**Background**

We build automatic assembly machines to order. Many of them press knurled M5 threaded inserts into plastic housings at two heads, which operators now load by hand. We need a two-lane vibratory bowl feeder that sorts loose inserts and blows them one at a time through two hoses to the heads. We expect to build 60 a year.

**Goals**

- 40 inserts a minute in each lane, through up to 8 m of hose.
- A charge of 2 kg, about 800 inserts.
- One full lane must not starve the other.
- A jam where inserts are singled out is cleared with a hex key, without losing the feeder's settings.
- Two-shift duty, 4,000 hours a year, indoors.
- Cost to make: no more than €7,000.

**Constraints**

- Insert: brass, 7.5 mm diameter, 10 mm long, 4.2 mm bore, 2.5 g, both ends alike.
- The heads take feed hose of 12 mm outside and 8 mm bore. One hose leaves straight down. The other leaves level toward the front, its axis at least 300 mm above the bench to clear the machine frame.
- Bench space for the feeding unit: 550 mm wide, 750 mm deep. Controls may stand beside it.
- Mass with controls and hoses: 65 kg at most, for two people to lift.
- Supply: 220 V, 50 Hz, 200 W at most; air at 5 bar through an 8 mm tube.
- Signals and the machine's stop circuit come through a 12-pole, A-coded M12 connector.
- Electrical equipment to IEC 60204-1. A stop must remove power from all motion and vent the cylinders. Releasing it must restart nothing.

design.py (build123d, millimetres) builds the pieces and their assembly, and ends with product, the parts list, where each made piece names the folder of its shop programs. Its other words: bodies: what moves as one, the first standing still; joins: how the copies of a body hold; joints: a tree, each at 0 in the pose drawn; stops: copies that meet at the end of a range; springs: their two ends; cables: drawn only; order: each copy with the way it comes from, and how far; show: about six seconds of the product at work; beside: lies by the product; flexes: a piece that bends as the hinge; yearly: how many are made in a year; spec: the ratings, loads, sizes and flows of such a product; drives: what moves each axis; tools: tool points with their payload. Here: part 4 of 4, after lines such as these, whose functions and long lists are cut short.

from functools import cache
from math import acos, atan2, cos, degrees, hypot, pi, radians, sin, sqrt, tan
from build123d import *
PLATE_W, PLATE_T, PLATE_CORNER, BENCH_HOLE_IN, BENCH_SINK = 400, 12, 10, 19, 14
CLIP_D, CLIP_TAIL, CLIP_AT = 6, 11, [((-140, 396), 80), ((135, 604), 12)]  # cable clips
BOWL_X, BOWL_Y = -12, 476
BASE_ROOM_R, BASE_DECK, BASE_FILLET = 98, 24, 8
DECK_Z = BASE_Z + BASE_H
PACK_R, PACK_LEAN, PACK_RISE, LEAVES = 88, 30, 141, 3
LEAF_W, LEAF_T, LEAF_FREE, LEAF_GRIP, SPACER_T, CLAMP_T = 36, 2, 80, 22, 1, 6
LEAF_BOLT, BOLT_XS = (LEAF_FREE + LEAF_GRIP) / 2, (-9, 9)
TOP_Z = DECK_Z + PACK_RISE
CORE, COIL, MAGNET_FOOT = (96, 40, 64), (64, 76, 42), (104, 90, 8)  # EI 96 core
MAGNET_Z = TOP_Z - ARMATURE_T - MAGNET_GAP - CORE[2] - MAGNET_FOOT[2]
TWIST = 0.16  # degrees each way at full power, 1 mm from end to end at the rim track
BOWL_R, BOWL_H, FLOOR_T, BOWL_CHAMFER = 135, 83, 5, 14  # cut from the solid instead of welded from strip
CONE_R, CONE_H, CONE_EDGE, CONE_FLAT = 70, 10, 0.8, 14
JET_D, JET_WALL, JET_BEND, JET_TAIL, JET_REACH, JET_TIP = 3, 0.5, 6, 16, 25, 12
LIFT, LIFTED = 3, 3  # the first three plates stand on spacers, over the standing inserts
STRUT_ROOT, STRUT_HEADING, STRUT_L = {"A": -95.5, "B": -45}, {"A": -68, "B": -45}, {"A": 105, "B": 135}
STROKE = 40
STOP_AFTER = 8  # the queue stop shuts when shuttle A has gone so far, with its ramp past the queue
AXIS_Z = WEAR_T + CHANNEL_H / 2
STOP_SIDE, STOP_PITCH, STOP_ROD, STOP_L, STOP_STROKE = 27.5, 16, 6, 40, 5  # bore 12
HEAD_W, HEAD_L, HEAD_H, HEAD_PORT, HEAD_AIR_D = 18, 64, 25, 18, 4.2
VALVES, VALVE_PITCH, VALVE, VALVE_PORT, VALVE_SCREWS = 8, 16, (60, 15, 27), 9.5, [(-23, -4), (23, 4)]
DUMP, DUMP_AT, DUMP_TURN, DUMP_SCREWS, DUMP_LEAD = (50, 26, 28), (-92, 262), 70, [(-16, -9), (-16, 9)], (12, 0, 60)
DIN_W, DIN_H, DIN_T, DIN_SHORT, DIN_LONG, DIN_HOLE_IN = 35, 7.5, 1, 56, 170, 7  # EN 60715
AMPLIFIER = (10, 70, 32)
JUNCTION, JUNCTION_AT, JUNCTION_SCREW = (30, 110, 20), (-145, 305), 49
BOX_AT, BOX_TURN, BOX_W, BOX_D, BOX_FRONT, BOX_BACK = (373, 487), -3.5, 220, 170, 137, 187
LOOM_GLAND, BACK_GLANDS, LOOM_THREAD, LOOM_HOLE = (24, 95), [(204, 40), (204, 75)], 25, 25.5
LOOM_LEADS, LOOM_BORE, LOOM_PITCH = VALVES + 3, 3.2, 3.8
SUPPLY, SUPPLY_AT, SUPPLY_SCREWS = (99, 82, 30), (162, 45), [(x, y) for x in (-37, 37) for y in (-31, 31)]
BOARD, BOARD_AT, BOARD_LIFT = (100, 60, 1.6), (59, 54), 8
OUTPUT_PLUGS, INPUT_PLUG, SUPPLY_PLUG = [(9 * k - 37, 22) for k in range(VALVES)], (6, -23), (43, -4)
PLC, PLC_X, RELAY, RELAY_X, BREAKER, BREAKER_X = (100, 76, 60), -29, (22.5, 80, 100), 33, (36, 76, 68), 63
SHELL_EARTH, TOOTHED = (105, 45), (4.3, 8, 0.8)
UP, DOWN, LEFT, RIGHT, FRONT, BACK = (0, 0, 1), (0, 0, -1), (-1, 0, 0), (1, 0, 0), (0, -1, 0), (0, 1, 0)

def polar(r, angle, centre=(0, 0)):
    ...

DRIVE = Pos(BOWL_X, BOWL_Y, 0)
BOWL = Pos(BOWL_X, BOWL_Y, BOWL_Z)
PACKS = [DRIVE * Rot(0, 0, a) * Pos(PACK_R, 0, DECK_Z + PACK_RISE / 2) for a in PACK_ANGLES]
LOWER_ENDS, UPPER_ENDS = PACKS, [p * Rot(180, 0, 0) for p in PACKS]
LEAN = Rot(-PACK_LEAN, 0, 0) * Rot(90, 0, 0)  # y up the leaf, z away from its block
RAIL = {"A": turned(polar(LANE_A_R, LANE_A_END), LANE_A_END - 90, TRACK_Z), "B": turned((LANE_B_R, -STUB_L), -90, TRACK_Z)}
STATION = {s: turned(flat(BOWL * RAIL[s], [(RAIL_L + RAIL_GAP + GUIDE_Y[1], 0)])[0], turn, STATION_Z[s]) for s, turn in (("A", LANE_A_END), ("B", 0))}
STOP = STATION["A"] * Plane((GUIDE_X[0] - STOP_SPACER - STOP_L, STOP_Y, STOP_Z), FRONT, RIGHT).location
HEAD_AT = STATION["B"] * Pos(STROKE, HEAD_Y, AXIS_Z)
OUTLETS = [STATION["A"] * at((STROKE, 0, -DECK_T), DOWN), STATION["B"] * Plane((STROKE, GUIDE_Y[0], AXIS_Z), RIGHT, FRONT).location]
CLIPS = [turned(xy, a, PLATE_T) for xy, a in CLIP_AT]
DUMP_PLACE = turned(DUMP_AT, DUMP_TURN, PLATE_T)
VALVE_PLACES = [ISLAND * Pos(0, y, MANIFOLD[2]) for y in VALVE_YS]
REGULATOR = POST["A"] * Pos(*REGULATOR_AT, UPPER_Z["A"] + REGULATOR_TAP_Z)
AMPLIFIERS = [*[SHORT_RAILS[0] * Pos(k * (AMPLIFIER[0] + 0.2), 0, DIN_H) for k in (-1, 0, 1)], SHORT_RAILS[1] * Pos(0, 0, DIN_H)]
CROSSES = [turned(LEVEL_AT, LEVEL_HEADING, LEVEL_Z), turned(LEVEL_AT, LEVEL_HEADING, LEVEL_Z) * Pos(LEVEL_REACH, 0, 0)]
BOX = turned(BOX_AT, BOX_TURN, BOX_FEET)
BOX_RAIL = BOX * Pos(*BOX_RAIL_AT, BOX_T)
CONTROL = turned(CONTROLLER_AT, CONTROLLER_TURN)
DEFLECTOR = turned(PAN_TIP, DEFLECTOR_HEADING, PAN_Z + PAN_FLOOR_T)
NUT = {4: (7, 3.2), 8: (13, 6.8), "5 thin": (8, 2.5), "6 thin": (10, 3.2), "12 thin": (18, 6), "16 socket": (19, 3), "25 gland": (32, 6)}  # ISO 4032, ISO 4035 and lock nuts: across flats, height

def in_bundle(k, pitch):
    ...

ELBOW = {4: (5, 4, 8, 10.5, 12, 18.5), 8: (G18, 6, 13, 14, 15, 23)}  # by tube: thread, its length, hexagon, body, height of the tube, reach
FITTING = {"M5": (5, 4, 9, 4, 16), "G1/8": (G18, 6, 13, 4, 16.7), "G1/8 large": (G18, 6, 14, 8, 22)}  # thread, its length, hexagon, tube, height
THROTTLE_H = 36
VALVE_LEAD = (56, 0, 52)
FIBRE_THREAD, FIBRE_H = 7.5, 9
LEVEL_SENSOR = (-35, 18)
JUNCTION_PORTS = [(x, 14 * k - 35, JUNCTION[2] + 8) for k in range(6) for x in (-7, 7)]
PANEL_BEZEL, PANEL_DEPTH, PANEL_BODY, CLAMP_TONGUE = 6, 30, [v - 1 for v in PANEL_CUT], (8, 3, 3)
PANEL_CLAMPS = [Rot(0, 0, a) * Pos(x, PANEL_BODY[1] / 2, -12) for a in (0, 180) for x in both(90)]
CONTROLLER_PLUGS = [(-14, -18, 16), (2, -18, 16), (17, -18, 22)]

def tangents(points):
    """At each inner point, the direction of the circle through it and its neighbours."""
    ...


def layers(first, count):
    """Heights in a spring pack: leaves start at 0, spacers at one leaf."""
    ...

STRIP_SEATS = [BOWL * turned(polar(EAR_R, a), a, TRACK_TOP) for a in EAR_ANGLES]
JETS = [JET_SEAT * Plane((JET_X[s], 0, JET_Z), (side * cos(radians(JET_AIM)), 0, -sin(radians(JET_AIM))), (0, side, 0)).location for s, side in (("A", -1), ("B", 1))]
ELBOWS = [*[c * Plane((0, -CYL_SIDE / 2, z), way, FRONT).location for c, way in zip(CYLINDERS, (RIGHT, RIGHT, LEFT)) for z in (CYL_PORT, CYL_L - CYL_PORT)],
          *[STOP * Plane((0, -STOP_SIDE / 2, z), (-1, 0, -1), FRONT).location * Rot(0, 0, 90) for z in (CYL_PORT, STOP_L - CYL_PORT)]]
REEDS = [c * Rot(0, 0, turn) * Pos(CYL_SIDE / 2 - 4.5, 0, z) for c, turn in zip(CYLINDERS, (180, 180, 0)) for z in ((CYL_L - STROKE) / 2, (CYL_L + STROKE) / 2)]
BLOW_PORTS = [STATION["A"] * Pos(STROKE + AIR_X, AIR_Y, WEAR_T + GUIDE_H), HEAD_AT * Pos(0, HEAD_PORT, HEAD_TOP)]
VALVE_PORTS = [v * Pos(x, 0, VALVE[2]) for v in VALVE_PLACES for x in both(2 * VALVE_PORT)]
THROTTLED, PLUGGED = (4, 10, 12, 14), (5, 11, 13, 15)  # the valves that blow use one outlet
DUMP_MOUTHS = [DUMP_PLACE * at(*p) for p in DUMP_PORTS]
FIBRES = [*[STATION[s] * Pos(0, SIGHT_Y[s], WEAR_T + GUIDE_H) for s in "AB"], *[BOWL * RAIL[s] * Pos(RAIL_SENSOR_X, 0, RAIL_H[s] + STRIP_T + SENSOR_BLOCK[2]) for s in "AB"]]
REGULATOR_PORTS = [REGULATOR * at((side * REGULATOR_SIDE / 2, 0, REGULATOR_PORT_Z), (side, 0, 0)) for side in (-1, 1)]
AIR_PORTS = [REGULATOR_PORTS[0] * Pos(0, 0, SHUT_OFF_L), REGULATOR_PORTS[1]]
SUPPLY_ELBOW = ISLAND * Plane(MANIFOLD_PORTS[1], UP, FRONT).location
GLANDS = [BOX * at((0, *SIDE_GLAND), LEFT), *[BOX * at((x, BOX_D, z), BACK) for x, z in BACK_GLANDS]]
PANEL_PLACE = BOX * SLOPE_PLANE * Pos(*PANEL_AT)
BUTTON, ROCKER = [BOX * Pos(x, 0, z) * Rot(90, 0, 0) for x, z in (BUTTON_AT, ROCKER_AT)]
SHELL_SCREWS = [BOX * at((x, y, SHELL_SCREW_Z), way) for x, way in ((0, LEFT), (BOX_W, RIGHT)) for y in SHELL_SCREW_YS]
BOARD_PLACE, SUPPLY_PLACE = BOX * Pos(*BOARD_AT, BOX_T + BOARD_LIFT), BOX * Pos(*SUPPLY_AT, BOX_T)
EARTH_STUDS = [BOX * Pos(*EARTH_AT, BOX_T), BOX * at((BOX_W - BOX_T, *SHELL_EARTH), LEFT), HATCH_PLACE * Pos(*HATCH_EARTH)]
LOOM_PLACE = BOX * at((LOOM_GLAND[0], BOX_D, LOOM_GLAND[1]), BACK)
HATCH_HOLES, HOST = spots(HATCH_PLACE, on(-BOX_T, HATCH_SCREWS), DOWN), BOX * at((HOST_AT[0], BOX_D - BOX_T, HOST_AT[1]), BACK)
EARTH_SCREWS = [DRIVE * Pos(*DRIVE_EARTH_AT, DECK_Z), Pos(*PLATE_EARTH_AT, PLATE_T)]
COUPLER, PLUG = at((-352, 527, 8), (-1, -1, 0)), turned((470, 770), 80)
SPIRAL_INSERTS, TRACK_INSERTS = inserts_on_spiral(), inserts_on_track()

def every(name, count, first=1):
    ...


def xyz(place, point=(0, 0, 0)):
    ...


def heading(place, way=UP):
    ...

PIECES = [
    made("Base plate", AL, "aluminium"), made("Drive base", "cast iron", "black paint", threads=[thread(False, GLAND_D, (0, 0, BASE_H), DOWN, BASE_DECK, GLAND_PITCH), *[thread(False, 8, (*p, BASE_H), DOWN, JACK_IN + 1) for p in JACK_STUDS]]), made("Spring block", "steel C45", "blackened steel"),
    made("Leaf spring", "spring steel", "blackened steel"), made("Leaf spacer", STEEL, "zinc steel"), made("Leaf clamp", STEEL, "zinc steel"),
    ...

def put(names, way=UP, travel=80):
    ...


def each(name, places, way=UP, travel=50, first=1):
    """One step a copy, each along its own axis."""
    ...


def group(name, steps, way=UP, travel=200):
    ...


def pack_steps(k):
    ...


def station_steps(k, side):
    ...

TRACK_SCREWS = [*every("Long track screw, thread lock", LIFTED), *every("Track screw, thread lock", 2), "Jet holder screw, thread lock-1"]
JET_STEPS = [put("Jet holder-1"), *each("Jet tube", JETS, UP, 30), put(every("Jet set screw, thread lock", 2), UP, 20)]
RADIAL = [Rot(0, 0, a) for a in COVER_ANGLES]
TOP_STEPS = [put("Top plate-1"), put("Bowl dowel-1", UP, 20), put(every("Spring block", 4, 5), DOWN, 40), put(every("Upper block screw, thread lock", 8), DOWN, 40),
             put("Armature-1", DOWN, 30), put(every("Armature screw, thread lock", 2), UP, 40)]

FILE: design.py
DRIVE_STEPS = [put("Drive base-1"), put(["Cable gland-4", "Toothed washer-4"], UP, 20), put("Earth screw-1", UP, 20), put(every("Rubber mount", 4), DOWN, 40), put(every("Spring block", 4), UP, 40), put(every("Lower block screw, thread lock", 8), UP, 40),
               put(every("Jack stud", 4), UP, 30), put(every("Jack nut", 4), UP, 100), put(every("Jack nut", 4, 5), UP, 50), put(["Electromagnet-1", "Magnet coil-1"], UP, 50), put(every("Jack nut", 4, 9), UP, 80),
               *[step for k in range(len(PACKS)) for step in pack_steps(k)], *group("top", TOP_STEPS, UP, 80),
               *each("Leaf clamp", [e * LEAN for e in UPPER_ENDS], UP, 25, 5), *each("Spring bolt, thread lock", [e * LEAN for e in UPPER_ENDS for _ in BOLT_XS], UP, 35, 9),
               put("Drive cover-1", BACK, 130), put("Drive cover-2", FRONT, 130), *each("Cover screw, thread lock", RADIAL, RIGHT, 20)]
BOWL_STEPS = [put("Bowl-1"), *each("Track arm", STRIP_SEATS, RIGHT, 20), *[put(f"Rail strut {s}-1", (*polar(1, STRUT_ROOT[s]), 0), 20) for s in "AB"],
              put("Pan floor-1", DOWN, 40), put("Pan deflector-1", heading(DEFLECTOR, LEFT), 110), put("Pan wall-1", DOWN, 80), put(["Pan start-1", "Wiper blade-1"], UP, 80),
              *group("track", [put("Rim track-1"), put(["Ledge strip-1", "Selector plate-1"], UP, 20), put("Track skirt-1", FRONT, 20), *each("Rail A", [RAIL["A"]], RIGHT, 20), *each("Rail B", [RAIL["B"]], RIGHT, 20)], UP, 50),
              put(["Keeper strip-1", *every("Plate spacer", LIFTED)], UP, 30), put(["Entry cover-1", *every("Hold-down plate", 2), f"Plate spacer-{LIFTED + 1}"], UP, 30),
              *group("jets", JET_STEPS, UP, 30), put(TRACK_SCREWS, UP, 50), put(every("Strut screw, thread lock", 4), DOWN, 30),
              put(every("Rail cover", 2), UP, 20), put(every("Rail cover screw, thread lock", 4), UP, 20), put(every("Sensor block", 2), UP, 20), put(every("Sensor block screw, thread lock", 4), UP, 30), put(every("Fibre sensor", 2, 3), UP, 20)]
ISLAND_STEPS = [put("Valve manifold-1"), put("Supply elbow-1", FRONT, 20), put(every("Silencer", 2), FRONT, 30), *[put([f"Solenoid valve-{k}", f"Valve coil-{k}"], UP, 40) for k in range(1, VALVES + 1)],
                put(every("Valve screw", 2 * VALVES), UP, 50), put(every("Port plug", len(PLUGGED)), UP, 30), put(every("Blow throttle", len(THROTTLED)), UP, 30), put(every("Valve fitting", 8), UP, 30)]
DUMP_STEPS = [put("Dump valve-1"), *each("Dump valve fitting", DUMP_MOUTHS[:2], UP, 20), put("Silencer-3", heading(DUMP_MOUTHS[2]), 20)]
LEVEL_STEPS = [put("Sensor post-1"), put("Cross clamp-1", UP, 40), put("Sensor arm-1", heading(CROSSES[0], RIGHT), 50), put("Cross clamp-2", heading(CROSSES[0], RIGHT), 40), put("Level sensor-1", UP, 60),
               *[put(f"Clamp screw-{2 * k + n + 1}", heading(CROSSES[0], way), 20) for k in (0, 1) for n, way in enumerate((FRONT, BACK))]]
BOX_LEFT, BOX_RIGHT, BOX_OUT, BOX_IN = [heading(BOX, way) for way in (LEFT, RIGHT, FRONT, BACK)]
SHELL_STEPS = [put("Box shell-1"), put(["Touch panel-1", "Touch screen-1"], heading(PANEL_PLACE), 50), *each("Panel clamp", [PANEL_PLACE * p for p in PANEL_CLAMPS], BACK, 6),
               put(["Stop button plate-1", "Stop button barrel-1", "Stop button-1"], BOX_OUT, 70), put("Stop button nut-1", BOX_IN, 60),
               put(["Mains switch-1", "Mains switch rocker-1"], BOX_OUT, 30), put("Cable gland-1", BOX_LEFT, 20), put("Gland nut-1", BOX_RIGHT, 20),
               put("Earth stud-2", BOX_RIGHT, 20), put("Toothed washer-2", BOX_LEFT, 20), put("Earth stud nut-2", BOX_LEFT, 20)]
HATCH_STEPS = [put("Box hatch-1"), put("Earth stud-3", BOX_IN, 20), put("Toothed washer-3", BOX_OUT, 20), put("Earth stud nut-3", BOX_OUT, 20)]
BOX_STEPS = [put("Box chassis-1"), put([*every("Hatch nut", 4), "Host socket-1"], BOX_OUT, 20), put("Host socket nut-1", BOX_IN, 20),
             put(every("Clinch nut", 2), BOX_RIGHT, 10), put(every("Clinch nut", 2, 3), BOX_LEFT, 10), put(every("Box foot", 4), DOWN, 10),
             put(["Loom gland-1", *every("Cable gland", 2, 2)], BOX_IN, 20), put(["Loom gland nut-1", *every("Gland nut", 2, 2)], BOX_OUT, 20),
             put("Box rail-1", UP, 30), put([*every("Box rail screw", 2), "Earth stud-1"], DOWN, 20), put([*every("Box rail nut", 2), "Toothed washer-1"], UP, 20), put("Earth stud nut-1", UP, 20),
             put(["Power supply-1", *every("Standoff", 4)], UP, 50), put(every("Supply screw", 4) + every("Board screw", 4), DOWN, 20), put("Valve board-1", UP, 30), put(every("Board screw", 4, 5), UP, 20),
             put(["PLC-1", "Safety relay-1", "Circuit breaker-1"], UP, 30), *group("shell", SHELL_STEPS, UP, 220), *each("Shell screw", SHELL_SCREWS, UP, 20),
             *group("hatch", HATCH_STEPS, BOX_IN, 30), put(every("Hatch screw", 4), BOX_IN, 20)]
INSERTS = every("Threaded insert", len(SPIRAL_INSERTS + TRACK_INSERTS))
ORDER = [
    put("Base plate-1"), *station_steps(0, "A"), *station_steps(1, "B"), *group("valve island", ISLAND_STEPS, UP, 40), put(every("Manifold screw", 4), UP, 50),
    *group("dump valve", DUMP_STEPS, UP, 40), put(every("Dump valve screw", 2), UP, 50), put("Toothed washer-5", UP, 20), put("Earth screw-2", UP, 20),
    put([*every("Amplifier rail", 2), *every("Cable clip", 2), "Junction box-1", "Sensor foot-1"], UP, 30), put(every("Amplifier rail screw", 4) + every("Cable clip screw", 2) + every("Junction screw", 2) + every("Sensor foot screw", 2), UP, 40),
    *[put([f"Fibre amplifier-{k}", f"Amplifier display-{k}", f"Amplifier lid-{k}"], UP, 20) for k in range(1, 5)],  # units on a rail hook in at one edge and swing down
    *group("drive", DRIVE_STEPS, UP, 120), put(every("Mount screw, thread lock", 4), DOWN, 30),
    *group("bowl", BOWL_STEPS, UP, 100), put("Floor cone-1", UP, 90), put("Bowl washer-1", UP, 90), put("Bowl bolt, thread lock-1", UP, 100),
    put(INSERTS, UP, 90),
    *group("regulator", [put("Filter regulator-1"), put(["Shut-off valve-1", "Shut-off sleeve-1"], heading(AIR_PORTS[0]), 20), *each("Regulator fitting", REGULATOR_PORTS, UP, 20)], heading(REGULATOR, FRONT), 40), put(every("Regulator screw", 2), heading(REGULATOR, FRONT), 20),
    *group("level sensor", LEVEL_STEPS, UP, 60), put("Sensor foot set screw-1", LEFT, 20),
    *group("control box", BOX_STEPS, UP, 60), put(["Vibration controller-1", "Controller end-1", "Controller switch-1", "Controller display-1"]),
    put([*every("Bin", 2), *every("Spare rail cover", 3), "Mains plug-1", "Air coupler-1"]), put(every("Catch bag", 2), UP, 120),
    *[step for k, s in enumerate("AB", 1) for step in ({"put": [f"Feed hose {s}-1"], "in_place": "wound"}, {"put": [f"Hose clip-{k}"], "along": f"Feed hose {s}-1"})],
    {"put": ["Left coil tie-1", "Right coil tie-1", "Middle coil tie-1"], "in_place": "tied"}]

# ---------------------------------------------------------------- cables and air tubes
def port(place, point=(0, 0, 0), way=UP, body="frame"):
    """Where a cable leaves a piece, and which way."""
    return body, Vector(xyz(place, point)), Vector(heading(place, way))


def cable(d, finish, start, via, end):
    points = [start[1], *map(Vector, via), end[1]]
    ways, bodies = [start[2], *tangents(points), -end[2]], [start[0], *["frame"] * len(via), end[0]]
    return {"d": d, "finish": finish, "through": [[body, [round(v, 1) for v in p], [round(v, 3) for v in way]] for body, p, way in zip(bodies, points, ways)]}


def lane(trunk, k, pitch=4.2, across=Vector(1, 2, 3)):
    """The k-th place in a bundle that follows the trunk."""
    points = [Vector(p) for p in trunk]
    ways = [(points[1] - points[0]).normalized(), *tangents(points), (points[-1] - points[-2]).normalized()]
    (u, v), places = in_bundle(k, pitch), []
    for p, way in zip(points, ways):
        across = (across - way * across.dot(way)).normalized()
        places.append(p + across * u + way.cross(across) * v)
    return places


def loom(k):
    """From the valves into the box, each lead through its own hole in the gland."""
    return lane(REAR_LOOM[::-1], k, LOOM_PITCH, Vector(heading(LOOM_PLACE, RIGHT)))[::-1]


def in_box(*points):
    return [xyz(BOX, p) for p in points]


def valve_port(k):
    return port(VALVE_PORTS[k], (0, 0, (THROTTLE_H if k in THROTTLED else FITTING["G1/8"][4]) - 4))


def elbow_port(place, tube=4):
    return port(place, (ELBOW[tube][5] - 4, 0, ELBOW[tube][4]), RIGHT)


def socket(k):
    return port(Pos(*JUNCTION_AT, PLATE_T), JUNCTION_PORTS[k])


def over_socket(k):
    return [socket(k)[1] + Vector(0, 0, 25)]


def reed_port(k):
    return port(REEDS[k], (4.4, 0, -6), RIGHT)


def fibre_port(k):
    return port(FIBRES[k], (0, 0, FIBRE_H), UP, ("frame", "bowl")[k // 2])


def amplifier_port(k, side):
    return port(AMPLIFIERS[k], (0, side * AMPLIFIER[1] / 2, 12), (0, side, 0))


def board_plug(xy):
    return port(BOARD_PLACE, (*xy, BOARD[2] + 5))


def rail_terminal(size, x, side):
    return port(BOX_RAIL, (x, side * (size[1] / 2 - 7), DIN_H + size[2] - 18))


def relay_terminal(k, side):
    """Two rows of four on each step, the outer row first."""
    return port(BOX_RAIL, (RELAY_X + 5 * (k % 4 - 1.5), side * (RELAY[1] / 2 - 3.5 - 6 * (k // 4)), DIN_H + RELAY[2] - 18))


def supply_terminal(k):
    """From the front: live, neutral, earth, 0 V, 24 V."""
    return port(SUPPLY_PLACE, (SUPPLY[0] / 2 - 8, 12 * (k - 2), 20))


def rocker_tab(x, y):
    return port(ROCKER, (x, y, -20), DOWN)


def button_terminal(x, y):
    return port(BUTTON, (x, y, -52), DOWN)


def controller_plug(k):
    return port(CONTROL, CONTROLLER_PLUGS[k], FRONT)


def jet_port(k):
    """The air tube is pushed 8 over the jet's tail."""
    return port(JETS[k], (0, 0, -JET_TAIL), DOWN, "bowl")


def earth_point(place, height):
    return port(place, (0, 0, TOOTHED[2] + height))


def through_clip(k):
    return [xyz(CLIPS[k], (x, 0, CLIP_D / 2 + 1.5)) for x in (-14, -5, 5, 14)]


def through_gland(k):
    return [xyz(GLANDS[k], (0, 0, z)) for z in (32, 20, 6, -9)]


RUBBER, GREY_TUBE, LIVE, NEUTRAL, EARTH, PLUS, MINUS = "black rubber", "#77828c plastic", "brown plastic", "blue plastic", "#7fb82a plastic", "red plastic", "dark blue plastic"
FRONT_LOOM = [(10, 280, 128), (-40, 296, 106), (-90, 300, 104)]
RISER = [(-148, 288, 132), (-164, 274, 210)]
TO_AMPLIFIERS = [(-135, 280, 108), (-154, 246, 70)]
REAR_LOOM = [(146, 400, 106), (150, 480, 88), (172, 566, 62), (270, 652, 34), (350, 722, 56), *in_box(*[(LOOM_GLAND[0], BOX_D + y, LOOM_GLAND[1]) for y in (40, 24, 6, -10, -30, -52)])]
BEHIND_POST = [(240, 372, 300), (200, 345, 205), (130, 320, 165), (62, 285, 158)]
STUD, SHELL_STUD, HATCH_STUD = [earth_point(p, NUT[4][1]) for p in EARTH_STUDS]
DRIVE_EARTH, PLATE_EARTH = [earth_point(p, 2.2) for p in EARTH_SCREWS]
AIR = [
    cable(8, RUBBER, port(COUPLER, (0, 0, 4), DOWN), [(-335, 544, 8), (-287, 581, 6), (-225, 598, 16), (-170, 560, 20), (-156, 450, 40), (-172, 340, 150), (-166, 228, 180)], port(AIR_PORTS[0], (0, 0, 18))),
    cable(8, GREY_TUBE, port(AIR_PORTS[1], (0, 0, 18)), [(-35, 81, 130), (-64, 88, 80), (-90, 100, 36), (-114, 140, 23), (-116, 186, 25)], port(DUMP_MOUTHS[0], (0, 0, 18))),
    cable(8, GREY_TUBE, port(DUMP_MOUTHS[1], (0, 0, 18)), [(-52, 328, 30), (-12, 332, 62), (20, 334, 110), (58, 350, 146), (110, 360, 142), (153, 325, 126), (152, 250, 118), (100, 208, 108)], elbow_port(SUPPLY_ELBOW, 8)),
    cable(4, RUBBER, valve_port(0), [(44, 254, 114), *lane(FRONT_LOOM + RISER, 0), (-180, 280, 290)], elbow_port(ELBOWS[0])),
    cable(4, RUBBER, valve_port(1), [(58, 256, 122), *lane(FRONT_LOOM + RISER, 1), (-144, 244, 290)], elbow_port(ELBOWS[1])),
    cable(4, RUBBER, valve_port(2), [(44, 270, 114), *lane(FRONT_LOOM + RISER, 2), (-166, 236, 300), (-164, 222, 372), (-134, 243, 392)], elbow_port(ELBOWS[6])),
    cable(4, RUBBER, valve_port(3), [(58, 272, 122), *lane(FRONT_LOOM + RISER, 3), (-160, 228, 290), (-150, 208, 366), (-118, 224, 391)], elbow_port(ELBOWS[7])),
    cable(4, RUBBER, valve_port(4), [(48, 268, 170), (22, 226, 290), (12, 208, 390), (-4, 190, 472), (-24, 168, 456)], port(BLOW_PORTS[0], (0, 0, 12))),
    *[cable(4, RUBBER, valve_port(6 + k), [(56 + 19 * k, 286, 160), (40 + 36 * k, 205, 240)], elbow_port(ELBOWS[2 + k])) for k in (0, 1)],
    *[cable(4, RUBBER, valve_port(8 + k), [(80 + 14 * k, 336, 148), (160, 368 - 14 * k, 170), (226, 392 - 48 * k, 250)], elbow_port(ELBOWS[4 + k])) for k in (0, 1)],
    cable(4, RUBBER, valve_port(10), [(78, 346, 164), (165, 338, 200), (248, 326, 300), (256, 304, 400), (230, 280, 444)], port(BLOW_PORTS[1], (0, 0, 12), UP, "nozzle")),
    cable(4, RUBBER, valve_port(12), [(74, 350, 132), (118, 410, 170), (124, 520, 230), (112, 604, 280), (90, 652, 326), (78, 663, 362), (84, 645, 381)], jet_port(0)),
    cable(4, RUBBER, valve_port(14), [(72, 364, 124), (120, 414, 160), (136, 500, 230), (166, 546, 310), (175, 556, 354), (165, 559, 376), (146, 561, 381), (127, 568, 380)], jet_port(1))]
SENSOR_LEADS = [
    cable(2.2, RUBBER, fibre_port(0), [(-80, 176, 420), (-116, 180, 350), (-140, 232, 200), (-160, 246, 90), (-163, 226, 38)], amplifier_port(0, 1)),
    cable(2.2, RUBBER, fibre_port(2), [(92, 306, 414), (92, 280, 350), (58, 272, 190), *lane(FRONT_LOOM + TO_AMPLIFIERS, 4), (-153, 224, 38)], amplifier_port(1, 1)),
    cable(2.2, RUBBER, fibre_port(1), [(152, 196, 414), (128, 216, 350), (66, 254, 186), *lane(FRONT_LOOM + TO_AMPLIFIERS, 5), (-143, 224, 38)], amplifier_port(2, 1)),
    cable(2.2, RUBBER, fibre_port(3), [(152, 358, 414), (138, 350, 370), (150, 390, 240), (200, 460, 100), (226, 506, 44)], amplifier_port(3, -1)),
    *[cable(3.5, RUBBER, amplifier_port(k, -1), [(-185 + 7 * k, 105 - 7 * k, 38 + 2 * k), (-204 + 5 * k, 137, 48 + 6 * k), (-176, 205, 74 + 6 * k), (-160, 252, 100 + 4 * k), *over_socket(k)], socket(k)) for k in range(3)],
    cable(3.5, RUBBER, amplifier_port(3, 1), [(95, 506, 22), (50, 458, 17), (-55, 436, 17), (-122, 412, 24), (-132, 368, 76), *over_socket(11)], socket(11)),
    cable(3.5, RUBBER, port(CROSSES[1], (0, 0, LEVEL_SENSOR[1])), [(-113, 432, 480), (-138, 374, 460), (-178, 280, 464), (-206, 234, 452), (-204, 236, 370), (-190, 272, 290), *lane(RISER, 6)[::-1], *over_socket(4)], socket(4)),
    *[cable(2.5, RUBBER, reed_port(k), [xyz(REEDS[k], p) for p in ((22, -18, -8), (0, -42, -6), (-60, -44, 0))] + [*lane(RISER, 4 + k)[::-1], *over_socket(6 + 2 * k)], socket(6 + 2 * k)) for k in (0, 1)],
    *[cable(2.5, RUBBER, reed_port(2 + k), [(26 + 30 * k, 192, 394), (32 + 26 * k, 212, 370), (50, 262 + 5 * k, 190), *lane(FRONT_LOOM, 6 + k), *over_socket(3 + 2 * k)], socket(3 + 2 * k)) for k in (0, 1)],
    *[cable(2.5, RUBBER, reed_port(4 + k), [(228, 392 - 26 * k, 396), (250, 386 - 16 * k, 370), *lane(BEHIND_POST + FRONT_LOOM, 8 + k), *over_socket(7 + 2 * k)], socket(7 + 2 * k)) for k in (0, 1)],
    cable(6, RUBBER, port(Pos(*JUNCTION_AT, PLATE_T), (0, JUNCTION[1] / 2, JUNCTION[2] / 2), BACK), [*through_clip(0), (-112, 440, 17), (-60, 449, 17), (50, 470, 18), (102, 520, 22), (128, 560, 40), (200, 588, 56), (285, 630, 42), *through_gland(0),
          *in_box((20, 145, 39), (27, 145, 54), (32, 145, 82), (58, 146, 112), (90, 138, 118), (108, 114, 106), (105, 97, 80))], rail_terminal(PLC, PLC_X + 20, -1))]
VALVE_LEADS = [
    *[cable(3, RUBBER, port(place, VALVE_LEAD), [xyz(place, (VALVE_LEAD[0] + 8, 18, VALVE_LEAD[2] + 24 - k)), *loom(k),
                                                 xyz(BOARD_PLACE, (OUTPUT_PLUGS[k][0] - k, OUTPUT_PLUGS[k][1] + 4, 46))], board_plug(OUTPUT_PLUGS[k])) for k, place in enumerate(VALVE_PLACES)],
    cable(3, RUBBER, port(DUMP_PLACE, DUMP_LEAD), [(-70, 290, 98), (-10, 320, 126), (60, 340, 158), (124, 362, 140), *loom(8), *in_box((44, 92, 102), (100, 84, 116), (132, 90, 114))], relay_terminal(0, -1))]
CORD_END = port(GLANDS[1], (0, 0, -12), DOWN)
MAINS = [
    cable(6.4, RUBBER, port(PLUG, (0, -14, 11), FRONT), [(540, 757, 6), (584, 726, 26), *through_gland(1)[:-1]], port(GLANDS[1], (0, 0, -12))),
    cable(2.4, LIVE, CORD_END, in_box((203, 140, 56), (192, 142, 92), (170, 154, 88)), rail_terminal(BREAKER, BREAKER_X - 9, 1)),
    cable(2.4, NEUTRAL, CORD_END, in_box((206, 140, 54), (200, 144, 84), (187, 155, 82)), rail_terminal(BREAKER, BREAKER_X + 9, 1)),
    cable(2.4, EARTH, CORD_END, in_box((204, 128, 36), (205, 108, 22)), STUD), cable(2.4, EARTH, STUD, in_box((206, 96, 36), (205, 62, 46)), supply_terminal(2)),
    cable(2.4, EARTH, STUD, in_box((210, 94, 36), (210, 60, 76), (204, 30, 100), (198, 50, 124), (198, 88, 102), (199, 103, 62)), SHELL_STUD),
    cable(2.4, EARTH, STUD, in_box((211, 116, 36), (211, 122, 90), (208, 104, 124), (190, 108, 130), (166, 138, 134)), HATCH_STUD),
    cable(2.4, EARTH, STUD, [*in_box((200, 96, 40), (192, 80, 84), (150, 74, 110), (90, 74, 106), (42, 90, 98)), *loom(9)[:2:-1], (205, 600, 56), (168, 572, 40)], PLATE_EARTH),
    *[cable(2.4, finish, rail_terminal(BREAKER, BREAKER_X + 9 * side, -1), in_box((168 + 9 * side, 82, 78), (132, 62 + 3 * side, 56), (96, 70 + 3 * side, 68), (46 + 6 * side, 52, 50)), rocker_tab(5.5 * side, 0)) for finish, side in ((LIVE, -1), (NEUTRAL, 1))],
    *[cable(2.4, finish, rocker_tab(5.5 * side, 7), in_box((40 + 6 * side, 44, 48), (100, 54 + 3 * side, 56), (150, 20 + 3 * side, 62), (190, 26 + 6 * side, 50)), supply_terminal(k)) for k, (finish, side) in enumerate(((LIVE, -1), (NEUTRAL, 1)))],
    *[cable(2.4, finish, supply_terminal(k), in_box((196, 34 + 10 * k, 64), (170 + 4 * k, 70, 110), (153 + 4 * k, 88, 114)), relay_terminal(6 + k, -1)) for k, finish in enumerate((LIVE, NEUTRAL))],
    *[cable(2.4, finish, relay_terminal(6 + k, 1), in_box((160 + 4 * k, 157, 116), (188, 142 - 4 * k, 112), (202, 138 - 2 * k, 88)), port(GLANDS[2], (0, 0, -12), DOWN)) for k, finish in enumerate((LIVE, NEUTRAL))],
    cable(2.4, EARTH, supply_terminal(2), in_box((202, 64, 62), (204, 120, 75)), port(GLANDS[2], (0, 0, -12), DOWN)),
    cable(6.4, RUBBER, port(GLANDS[2], (0, 0, -12)), [*through_gland(2)[-2::-1], (599, 699, 73), (620, 705, 61), (638, 688, 46), (639, 658, 32), (620, 520, 6), (602, 468, 6), (582, 420, 6), (587, 400, 8), (604, 389, 10), (624, 393, 13), (635, 411, 15)], controller_plug(0)),
    cable(6, RUBBER, controller_plug(1), [(651, 408, 15), (640, 390, 18), (619, 385, 22), (601, 396, 22), (596, 416, 20), (604, 470, 17), (612, 540, 14), (618, 660, 10), (560, 716, 4), (420, 716, 4), (280, 662, 8), (205, 622, 17), *through_clip(1)[::-1], (26, 574, 19), (-8, 510, 26),
                                          (BOWL_X, BOWL_Y, 70), (BOWL_X, BOWL_Y, DECK_Z - BASE_DECK), (BOWL_X, BOWL_Y, DECK_Z - 10), (BOWL_X, BOWL_Y, DECK_Z + 14), *[(BOWL_X, BOWL_Y + y, DECK_Z + z) for y, z in ((0, 20), (1.7, 28.4), (6.4, 35.6), (13.6, 40.3), (22, 42), (44, 42), (60, 48), (67, 64), (59, 81))]],
          port(DRIVE, (0, COIL[1] / 2, MAGNET_Z + 40), BACK)),
    cable(2.4, EARTH, port(DRIVE, (0, COIL[1] / 2, MAGNET_Z + 40), BACK), [xyz(DRIVE, p) for p in ((26, 58, MAGNET_Z + 34), (58, 60, MAGNET_Z - 6))], DRIVE_EARTH)]
LOW_VOLTAGE = [
    *[cable(2, finish, supply_terminal(k), in_box((186, 24 + 12 * k, 44), (140, 60 + 4 * k, 62), (146 - 6 * k, 88, 70)), rail_terminal(PLC, PLC_X + 60 - 6 * k, -1)) for k, finish in ((3, MINUS), (4, PLUS))],
    *[cable(2, finish, supply_terminal(k), in_box((194, 20 + 12 * k, 56), (160, 56 + 4 * k, 96), (136 + 3 * k, 86, 110)), relay_terminal(k - 2, -1)) for k, finish in ((3, MINUS), (4, PLUS))],
    cable(2, PLUS, relay_terminal(0, -1), in_box((133, 84, 106), (112, 62, 70)), board_plug((SUPPLY_PLUG[0], SUPPLY_PLUG[1] + 2))),
    cable(2, MINUS, supply_terminal(3), in_box((184, 54, 44), (118, 44, 46)), board_plug((SUPPLY_PLUG[0], SUPPLY_PLUG[1] - 2))),
    cable(4, "grey plastic", rail_terminal(PLC, PLC_X, -1), in_box((82, 80, 74), (70, 42, 48)), board_plug(INPUT_PLUG)),
    cable(4, "grey plastic", port(BOX_RAIL, (PLC_X + 36, 0, DIN_H + PLC[2])), in_box((118, 114, 90), (128, 82, 88), (160, 58, 76), (176, 30, 80), (152, 12, 90), (120, 30, 94), (110, 66, 92), (110, 94, 108)), port(PANEL_PLACE, (0, 0, -PANEL_DEPTH), DOWN)),
    *[cable(3, "grey plastic", button_terminal(0, y), in_box((36, 72, 94 + y), (58, 70, 80 + y), (72, 40, 74 + y), (98, 14, 84 + y), (124, 32, 102 + y), (136, 74, 112 + y)), relay_terminal(k, -1)) for k, y in ((4, -5), (5, 5))],
    cable(3, "grey plastic", rail_terminal(PLC, PLC_X + 36, 1), in_box((115, 159, 84), (111, 160, 106), (115, 161, 118), (124, 162, 122), (134, 163, 117), (137, 163, 106)), relay_terminal(0, 1)),
    cable(4, "grey plastic", port(HOST, (0, 0, -9), DOWN), in_box((36, 140, 143), (66, 142, 126), (76, 157, 86)), rail_terminal(PLC, PLC_X - 6, 1)),
    cable(3, "grey plastic", port(HOST, (0, 0, -9), DOWN), in_box((38, 142, 144), (90, 148, 138), (132, 160, 126)), relay_terminal(1, 1)),
    cable(3, RUBBER, rail_terminal(PLC, PLC_X - 36, -1), [*in_box((42, 96, 76)), *loom(10)[:4:-1], (440, 722, 66), (560, 716, 14), (626, 660, 22), (614, 540, 26), (604, 440, 22), (644, 408, 24)], controller_plug(2))]
# Supply rails
#   220 V AC, 1 A: plug, cord through its gland, 2-pole breaker C2 with a 30 mA earth leakage trip, rocker switch; from there the 24 V supply and, through two contacts of the safety relay, the vibration controller.
#     Earth goes to a stud on the chassis, and from there to the shell, the hatch, the controller and a screw on the base plate.
#   Magnet, up to 0.7 A at 50 to 52 Hz: vibration controller, 6 mm cable under the drive and up its middle; its earth core goes to a screw on the drive base. A PLC output enables the controller.
#   24 V DC, 2.2 A: PLC (5 W), touch panel (4 W, in its 4 mm data lead), safety relay (2 W), and through the 6 mm multicore and the junction box the six reed switches,
#     four fibre amplifiers (1 W each) and the level sensor, each on a PLC input.
#   24 V DC for the valves, 1.1 A: through the relay's third contact to the dump valve and the valve board; eight PLC outputs switch its eight channels, each with a 3 mm lead to one coil.
#     From the front: shuttle A, queue stop, blow A, shuttle B, nozzle, blow B, jet A, jet B. A jet blows while the fibre on its rail sees a standing queue; with both rails full the bowl rests.
#   Stop: the button's two contacts, each in a lead of two cores, are the relay's two channels. It drops the magnet's mains and the valves' 24 V, the dump valve vents all cylinders, and its NC contact tells the PLC.
#     Releasing the button starts nothing: the relay closes only on a reset from the touch panel, with all valve outputs off, and the air then comes back slowly.
#   Host socket: 24 V and 0 V; for each lane "send one" and "arrived" (from the host's sensor at the hose's end; no second shot without it); "ready" and "fault";
#     the host's two stop contacts, in series with the button's and bridged at the relay while the feeder is on trial.
#   Air, 5 bar: coupler, 8 mm tube, venting shut-off valve, filter regulator, dump valve, manifold; a 4 mm tube to each cylinder port, and through a throttle to each blow fitting and jet.
#   The leads to the shell and the hatch lie in loops, so that the shell can be tipped on its face in front of the chassis with all of them connected.
CABLES = AIR + SENSOR_LEADS + VALVE_LEADS + MAINS + LOW_VOLTAGE

# ---------------------------------------------------------------- what moves, and what holds
BOWL_BODY = ["Top plate-1", "Bowl dowel-1", "Armature-1", "Bowl-1", "Floor cone-1", "Bowl washer-1", "Bowl bolt, thread lock-1", "Pan floor-1", "Pan wall-1", "Pan start-1", "Pan deflector-1", "Wiper blade-1",
             "Rail strut A-1", "Rail strut B-1", "Rim track-1", "Track skirt-1", "Rail A-1", "Rail B-1", "Selector plate-1", "Keeper strip-1", "Entry cover-1", *every("Spring block", 4, 5), *every("Leaf spacer", 8, 9),
             *every("Leaf clamp", 4, 5), *every("Spring bolt, thread lock", 8, 9), *every("Upper block screw, thread lock", 8), *every("Armature screw, thread lock", 2), *every("Track arm", 6), *every("Hold-down plate", 2),
             "Ledge strip-1", "Jet holder-1", *every("Jet tube", 2), *every("Jet set screw, thread lock", 2),
             *every("Plate spacer", LIFTED + 1), *TRACK_SCREWS, *every("Strut screw, thread lock", 4), *every("Rail cover", 2), *every("Rail cover screw, thread lock", 4), *every("Sensor block", 2), *every("Sensor block screw, thread lock", 4),
             *every("Fibre sensor", 2, 3), *INSERTS]
JOINS = [
    *[[name, "Bowl-1", "weld"] for name in ("Pan floor-1", "Wiper blade-1", "Rail strut A-1", "Rail strut B-1", *every("Track arm", 6))],  # TIG fillets, before the lining
    *[[name, "Pan floor-1", "weld"] for name in ("Pan wall-1", "Pan start-1", "Pan deflector-1")],
    *[[name, "Rim track-1", "weld"] for name in ("Rail A-1", "Rail B-1", "Track skirt-1", "Selector plate-1", "Ledge strip-1")],  # the rails from below, with a gauge bar lying in each lane
    ["Bowl dowel-1", "Top plate-1", "press"], ["Nozzle plug-1", "Nozzle-1", "press"], *[[f"Guide dowel-{k + 1}", f"Station plate {'AABB'[k]}-1", "press"] for k in range(4)], *[[f"Fork pin-{k}", f"Rod fork-{k}", "press"] for k in (1, 2)],
    *[[f"Reed switch-{k + 1}", f"Air cylinder-{k // 2 + 1}", "clamp"] for k in range(6)], *[[f"Hose clip-{k}", f"Feed hose {s}-1", "clamp"] for k, s in enumerate("AB", 1)],
    ["Feed hose A-1", "Hose outlet-1", "press"], ["Feed hose B-1", "Flanged outlet-1", "press"],
    *[[f"Catch bag-{k}", f"Feed hose {s}-1", "rests"] for k, s in enumerate("AB", 1)],
    *[[f"{name} coil tie-1", f"Feed hose {s}-1", "tie"] for name, s in (("Left", "A"), ("Right", "B"), ("Middle", "B"))],
    *[[f"Fibre amplifier-{k}", f"Amplifier rail-{1 + k // 4}", "snap"] for k in range(1, 5)], *[[name, "Box rail-1", "snap"] for name in ("PLC-1", "Safety relay-1", "Circuit breaker-1")],
    ["Touch screen-1", "Touch panel-1", "glue"], *[[name, "Touch panel-1", "clamp"] for name in every("Panel clamp", 4)], ["Mains switch-1", "Box shell-1", "snap"], ["Stop button-1", "Stop button barrel-1", "snap"],
    *[[name, "Box chassis-1", "press"] for name in every("Clinch nut", 4) + every("Hatch nut", 4)], *[[name, "Box chassis-1", "glue"] for name in every("Box foot", 4)],
    *[[name, "Bowl-1" if k < len(SPIRAL_INSERTS) else "Rim track-1", "rests"] for k, name in enumerate(INSERTS)]]
PUSH_16, PUSH_12 = 100, 56  # newtons outward at 5 bar; on the way back they give 75 and 42

product = {
    "name": "Two-lane vibratory bowl feeder with blow feed, for an automatic assembly machine",
    "yearly": 60,
    "pieces": {name: entry for piece in PIECES for name, entry in piece.items()},
    "bodies": {"frame": ["Base plate-1"], "bowl": BOWL_BODY,
               **{f"shuttle {s}": [f"Shuttle {s}-1", f"Rod fork-{k}", f"Fork pin-{k}", f"Piston rod-{k}"] for k, s in enumerate("AB", 1)},
               "nozzle": ["Nozzle-1", "Nozzle plug-1", "Nozzle nut, thread lock-1", "Nozzle head-1", "Nozzle stud, thread lock-1", "Blow fitting-2", "Piston rod-3"], "queue stop": ["Stop pad-1", "Stop piston rod-1"]},
    "joins": JOINS,
    "joints": [
        # All twelve leaves flex, round the axis; the bowl also rises 0.16 as it twists, and the drive base swings against it on its rubber mounts
        {"name": "bowl", "type": "hinge", "on": "frame", "moves": "bowl", "at": [BOWL_X, BOWL_Y, TOP_Z], "axis": UP, "range": [-TWIST, TWIST], "flexes": "Leaf spring-1"},
        *[{"name": f"shuttle {s}", "type": "slide", "on": "frame", "moves": f"shuttle {s}", "at": xyz(STATION[s], (0, 0, AXIS_Z)), "axis": heading(STATION[s], RIGHT), "range": [0, STROKE]} for s in "AB"],
        {"name": "nozzle", "type": "slide", "on": "frame", "moves": "nozzle", "at": xyz(HEAD_AT), "axis": FRONT, "range": [0, STROKE]},
        {"name": "queue stop", "type": "slide", "on": "frame", "moves": "queue stop", "at": xyz(STOP, (0, 0, STOP_L)), "axis": heading(STOP), "range": [0, STOP_STROKE]}],
    "stops": [{"joint": f"shuttle {s}", "at": STROKE, "between": [f"Shuttle {s}-1", f"Stop screw-{k}"]} for k, s in enumerate("AB", 1)],
    "springs": [{"copy": f"Leaf spring-{k * LEAVES + n + 1}", "from": ["frame", xyz(p * LEAN, (0, -LEAF_BOLT - 8, z + LEAF_T / 2))], "to": ["bowl", xyz(p * LEAN, (0, LEAF_BOLT + 8, z + LEAF_T / 2))]}
                for k, p in enumerate(PACKS) for n, z in enumerate(layers(0, LEAVES))],
    "drives": [
        {"joint": "bowl", "by": ["Electromagnet-1", "Armature-1"], "rated": 10, "peak": 20, "speed": 50},
        *[{"joint": joint, "by": [f"Air cylinder-{k}", f"Piston rod-{k}"], "rated": PUSH_16, "peak": PUSH_16, "speed": 300} for k, joint in enumerate(("shuttle A", "shuttle B", "nozzle"), 1)],
        {"joint": "queue stop", "by": ["Stop cylinder-1", "Stop piston rod-1"], "rated": PUSH_12, "peak": PUSH_12, "speed": 200}],

    "tools": [{"on": "Floor cone-1", "at": xyz(BOWL, (CONE_FLAT, 0, FLOOR_T + CONE_H)), "payload_kg": 2},
              *[{"on": f"Shuttle {s}-1", "at": xyz(STATION[s], (0, 0, AXIS_Z)), "payload_kg": 0.0025} for s in "AB"]],
    "cables": CABLES,
    "order": ORDER,
    "show": [{"move": {"bowl": way * TWIST}, "seconds": 0.1} for way in (1, -1) * 3] + [
        {"move": {"shuttle A": STOP_AFTER, "bowl": TWIST}, "seconds": 0.4}, {"move": {"shuttle A": STROKE, "queue stop": STOP_STROKE, "shuttle B": STROKE, "bowl": -TWIST}, "seconds": 1.1},
        {"move": {"nozzle": STROKE, "bowl": TWIST}, "seconds": 1.1}, {"move": {"nozzle": 0, "bowl": -TWIST}, "seconds": 1},
        {"move": {"shuttle A": 0, "shuttle B": 0, "bowl": TWIST}, "seconds": 1.1}, {"move": {"queue stop": 0, "bowl": 0}, "seconds": 0.4}],
    "beside": [*every("Bin", 2), *every("Spare rail cover", 3), "Box chassis-1", "Vibration controller-1", "Controller end-1", "Controller switch-1", "Controller display-1", "Mains plug-1", "Air coupler-1"],
    "spec": {"grams": 56000, "volts": 220, "watts": 200,
             "flows": [{"of": "air", "bar": 1, "in": xyz(BLOW_PORTS[0], (0, 0, -6)), "out": xyz(OUTLETS[0], (0, 0, 10)), "open": {"shuttle A": STROKE}, "bore": 3},
                       {"of": "air", "bar": 1, "in": xyz(HEAD_AT, (0, -HEAD_PORT, 0)), "out": xyz(OUTLETS[1], (0, 0, 10)), "open": {"shuttle B": STROKE, "nozzle": STROKE}, "bore": 3}]},
}
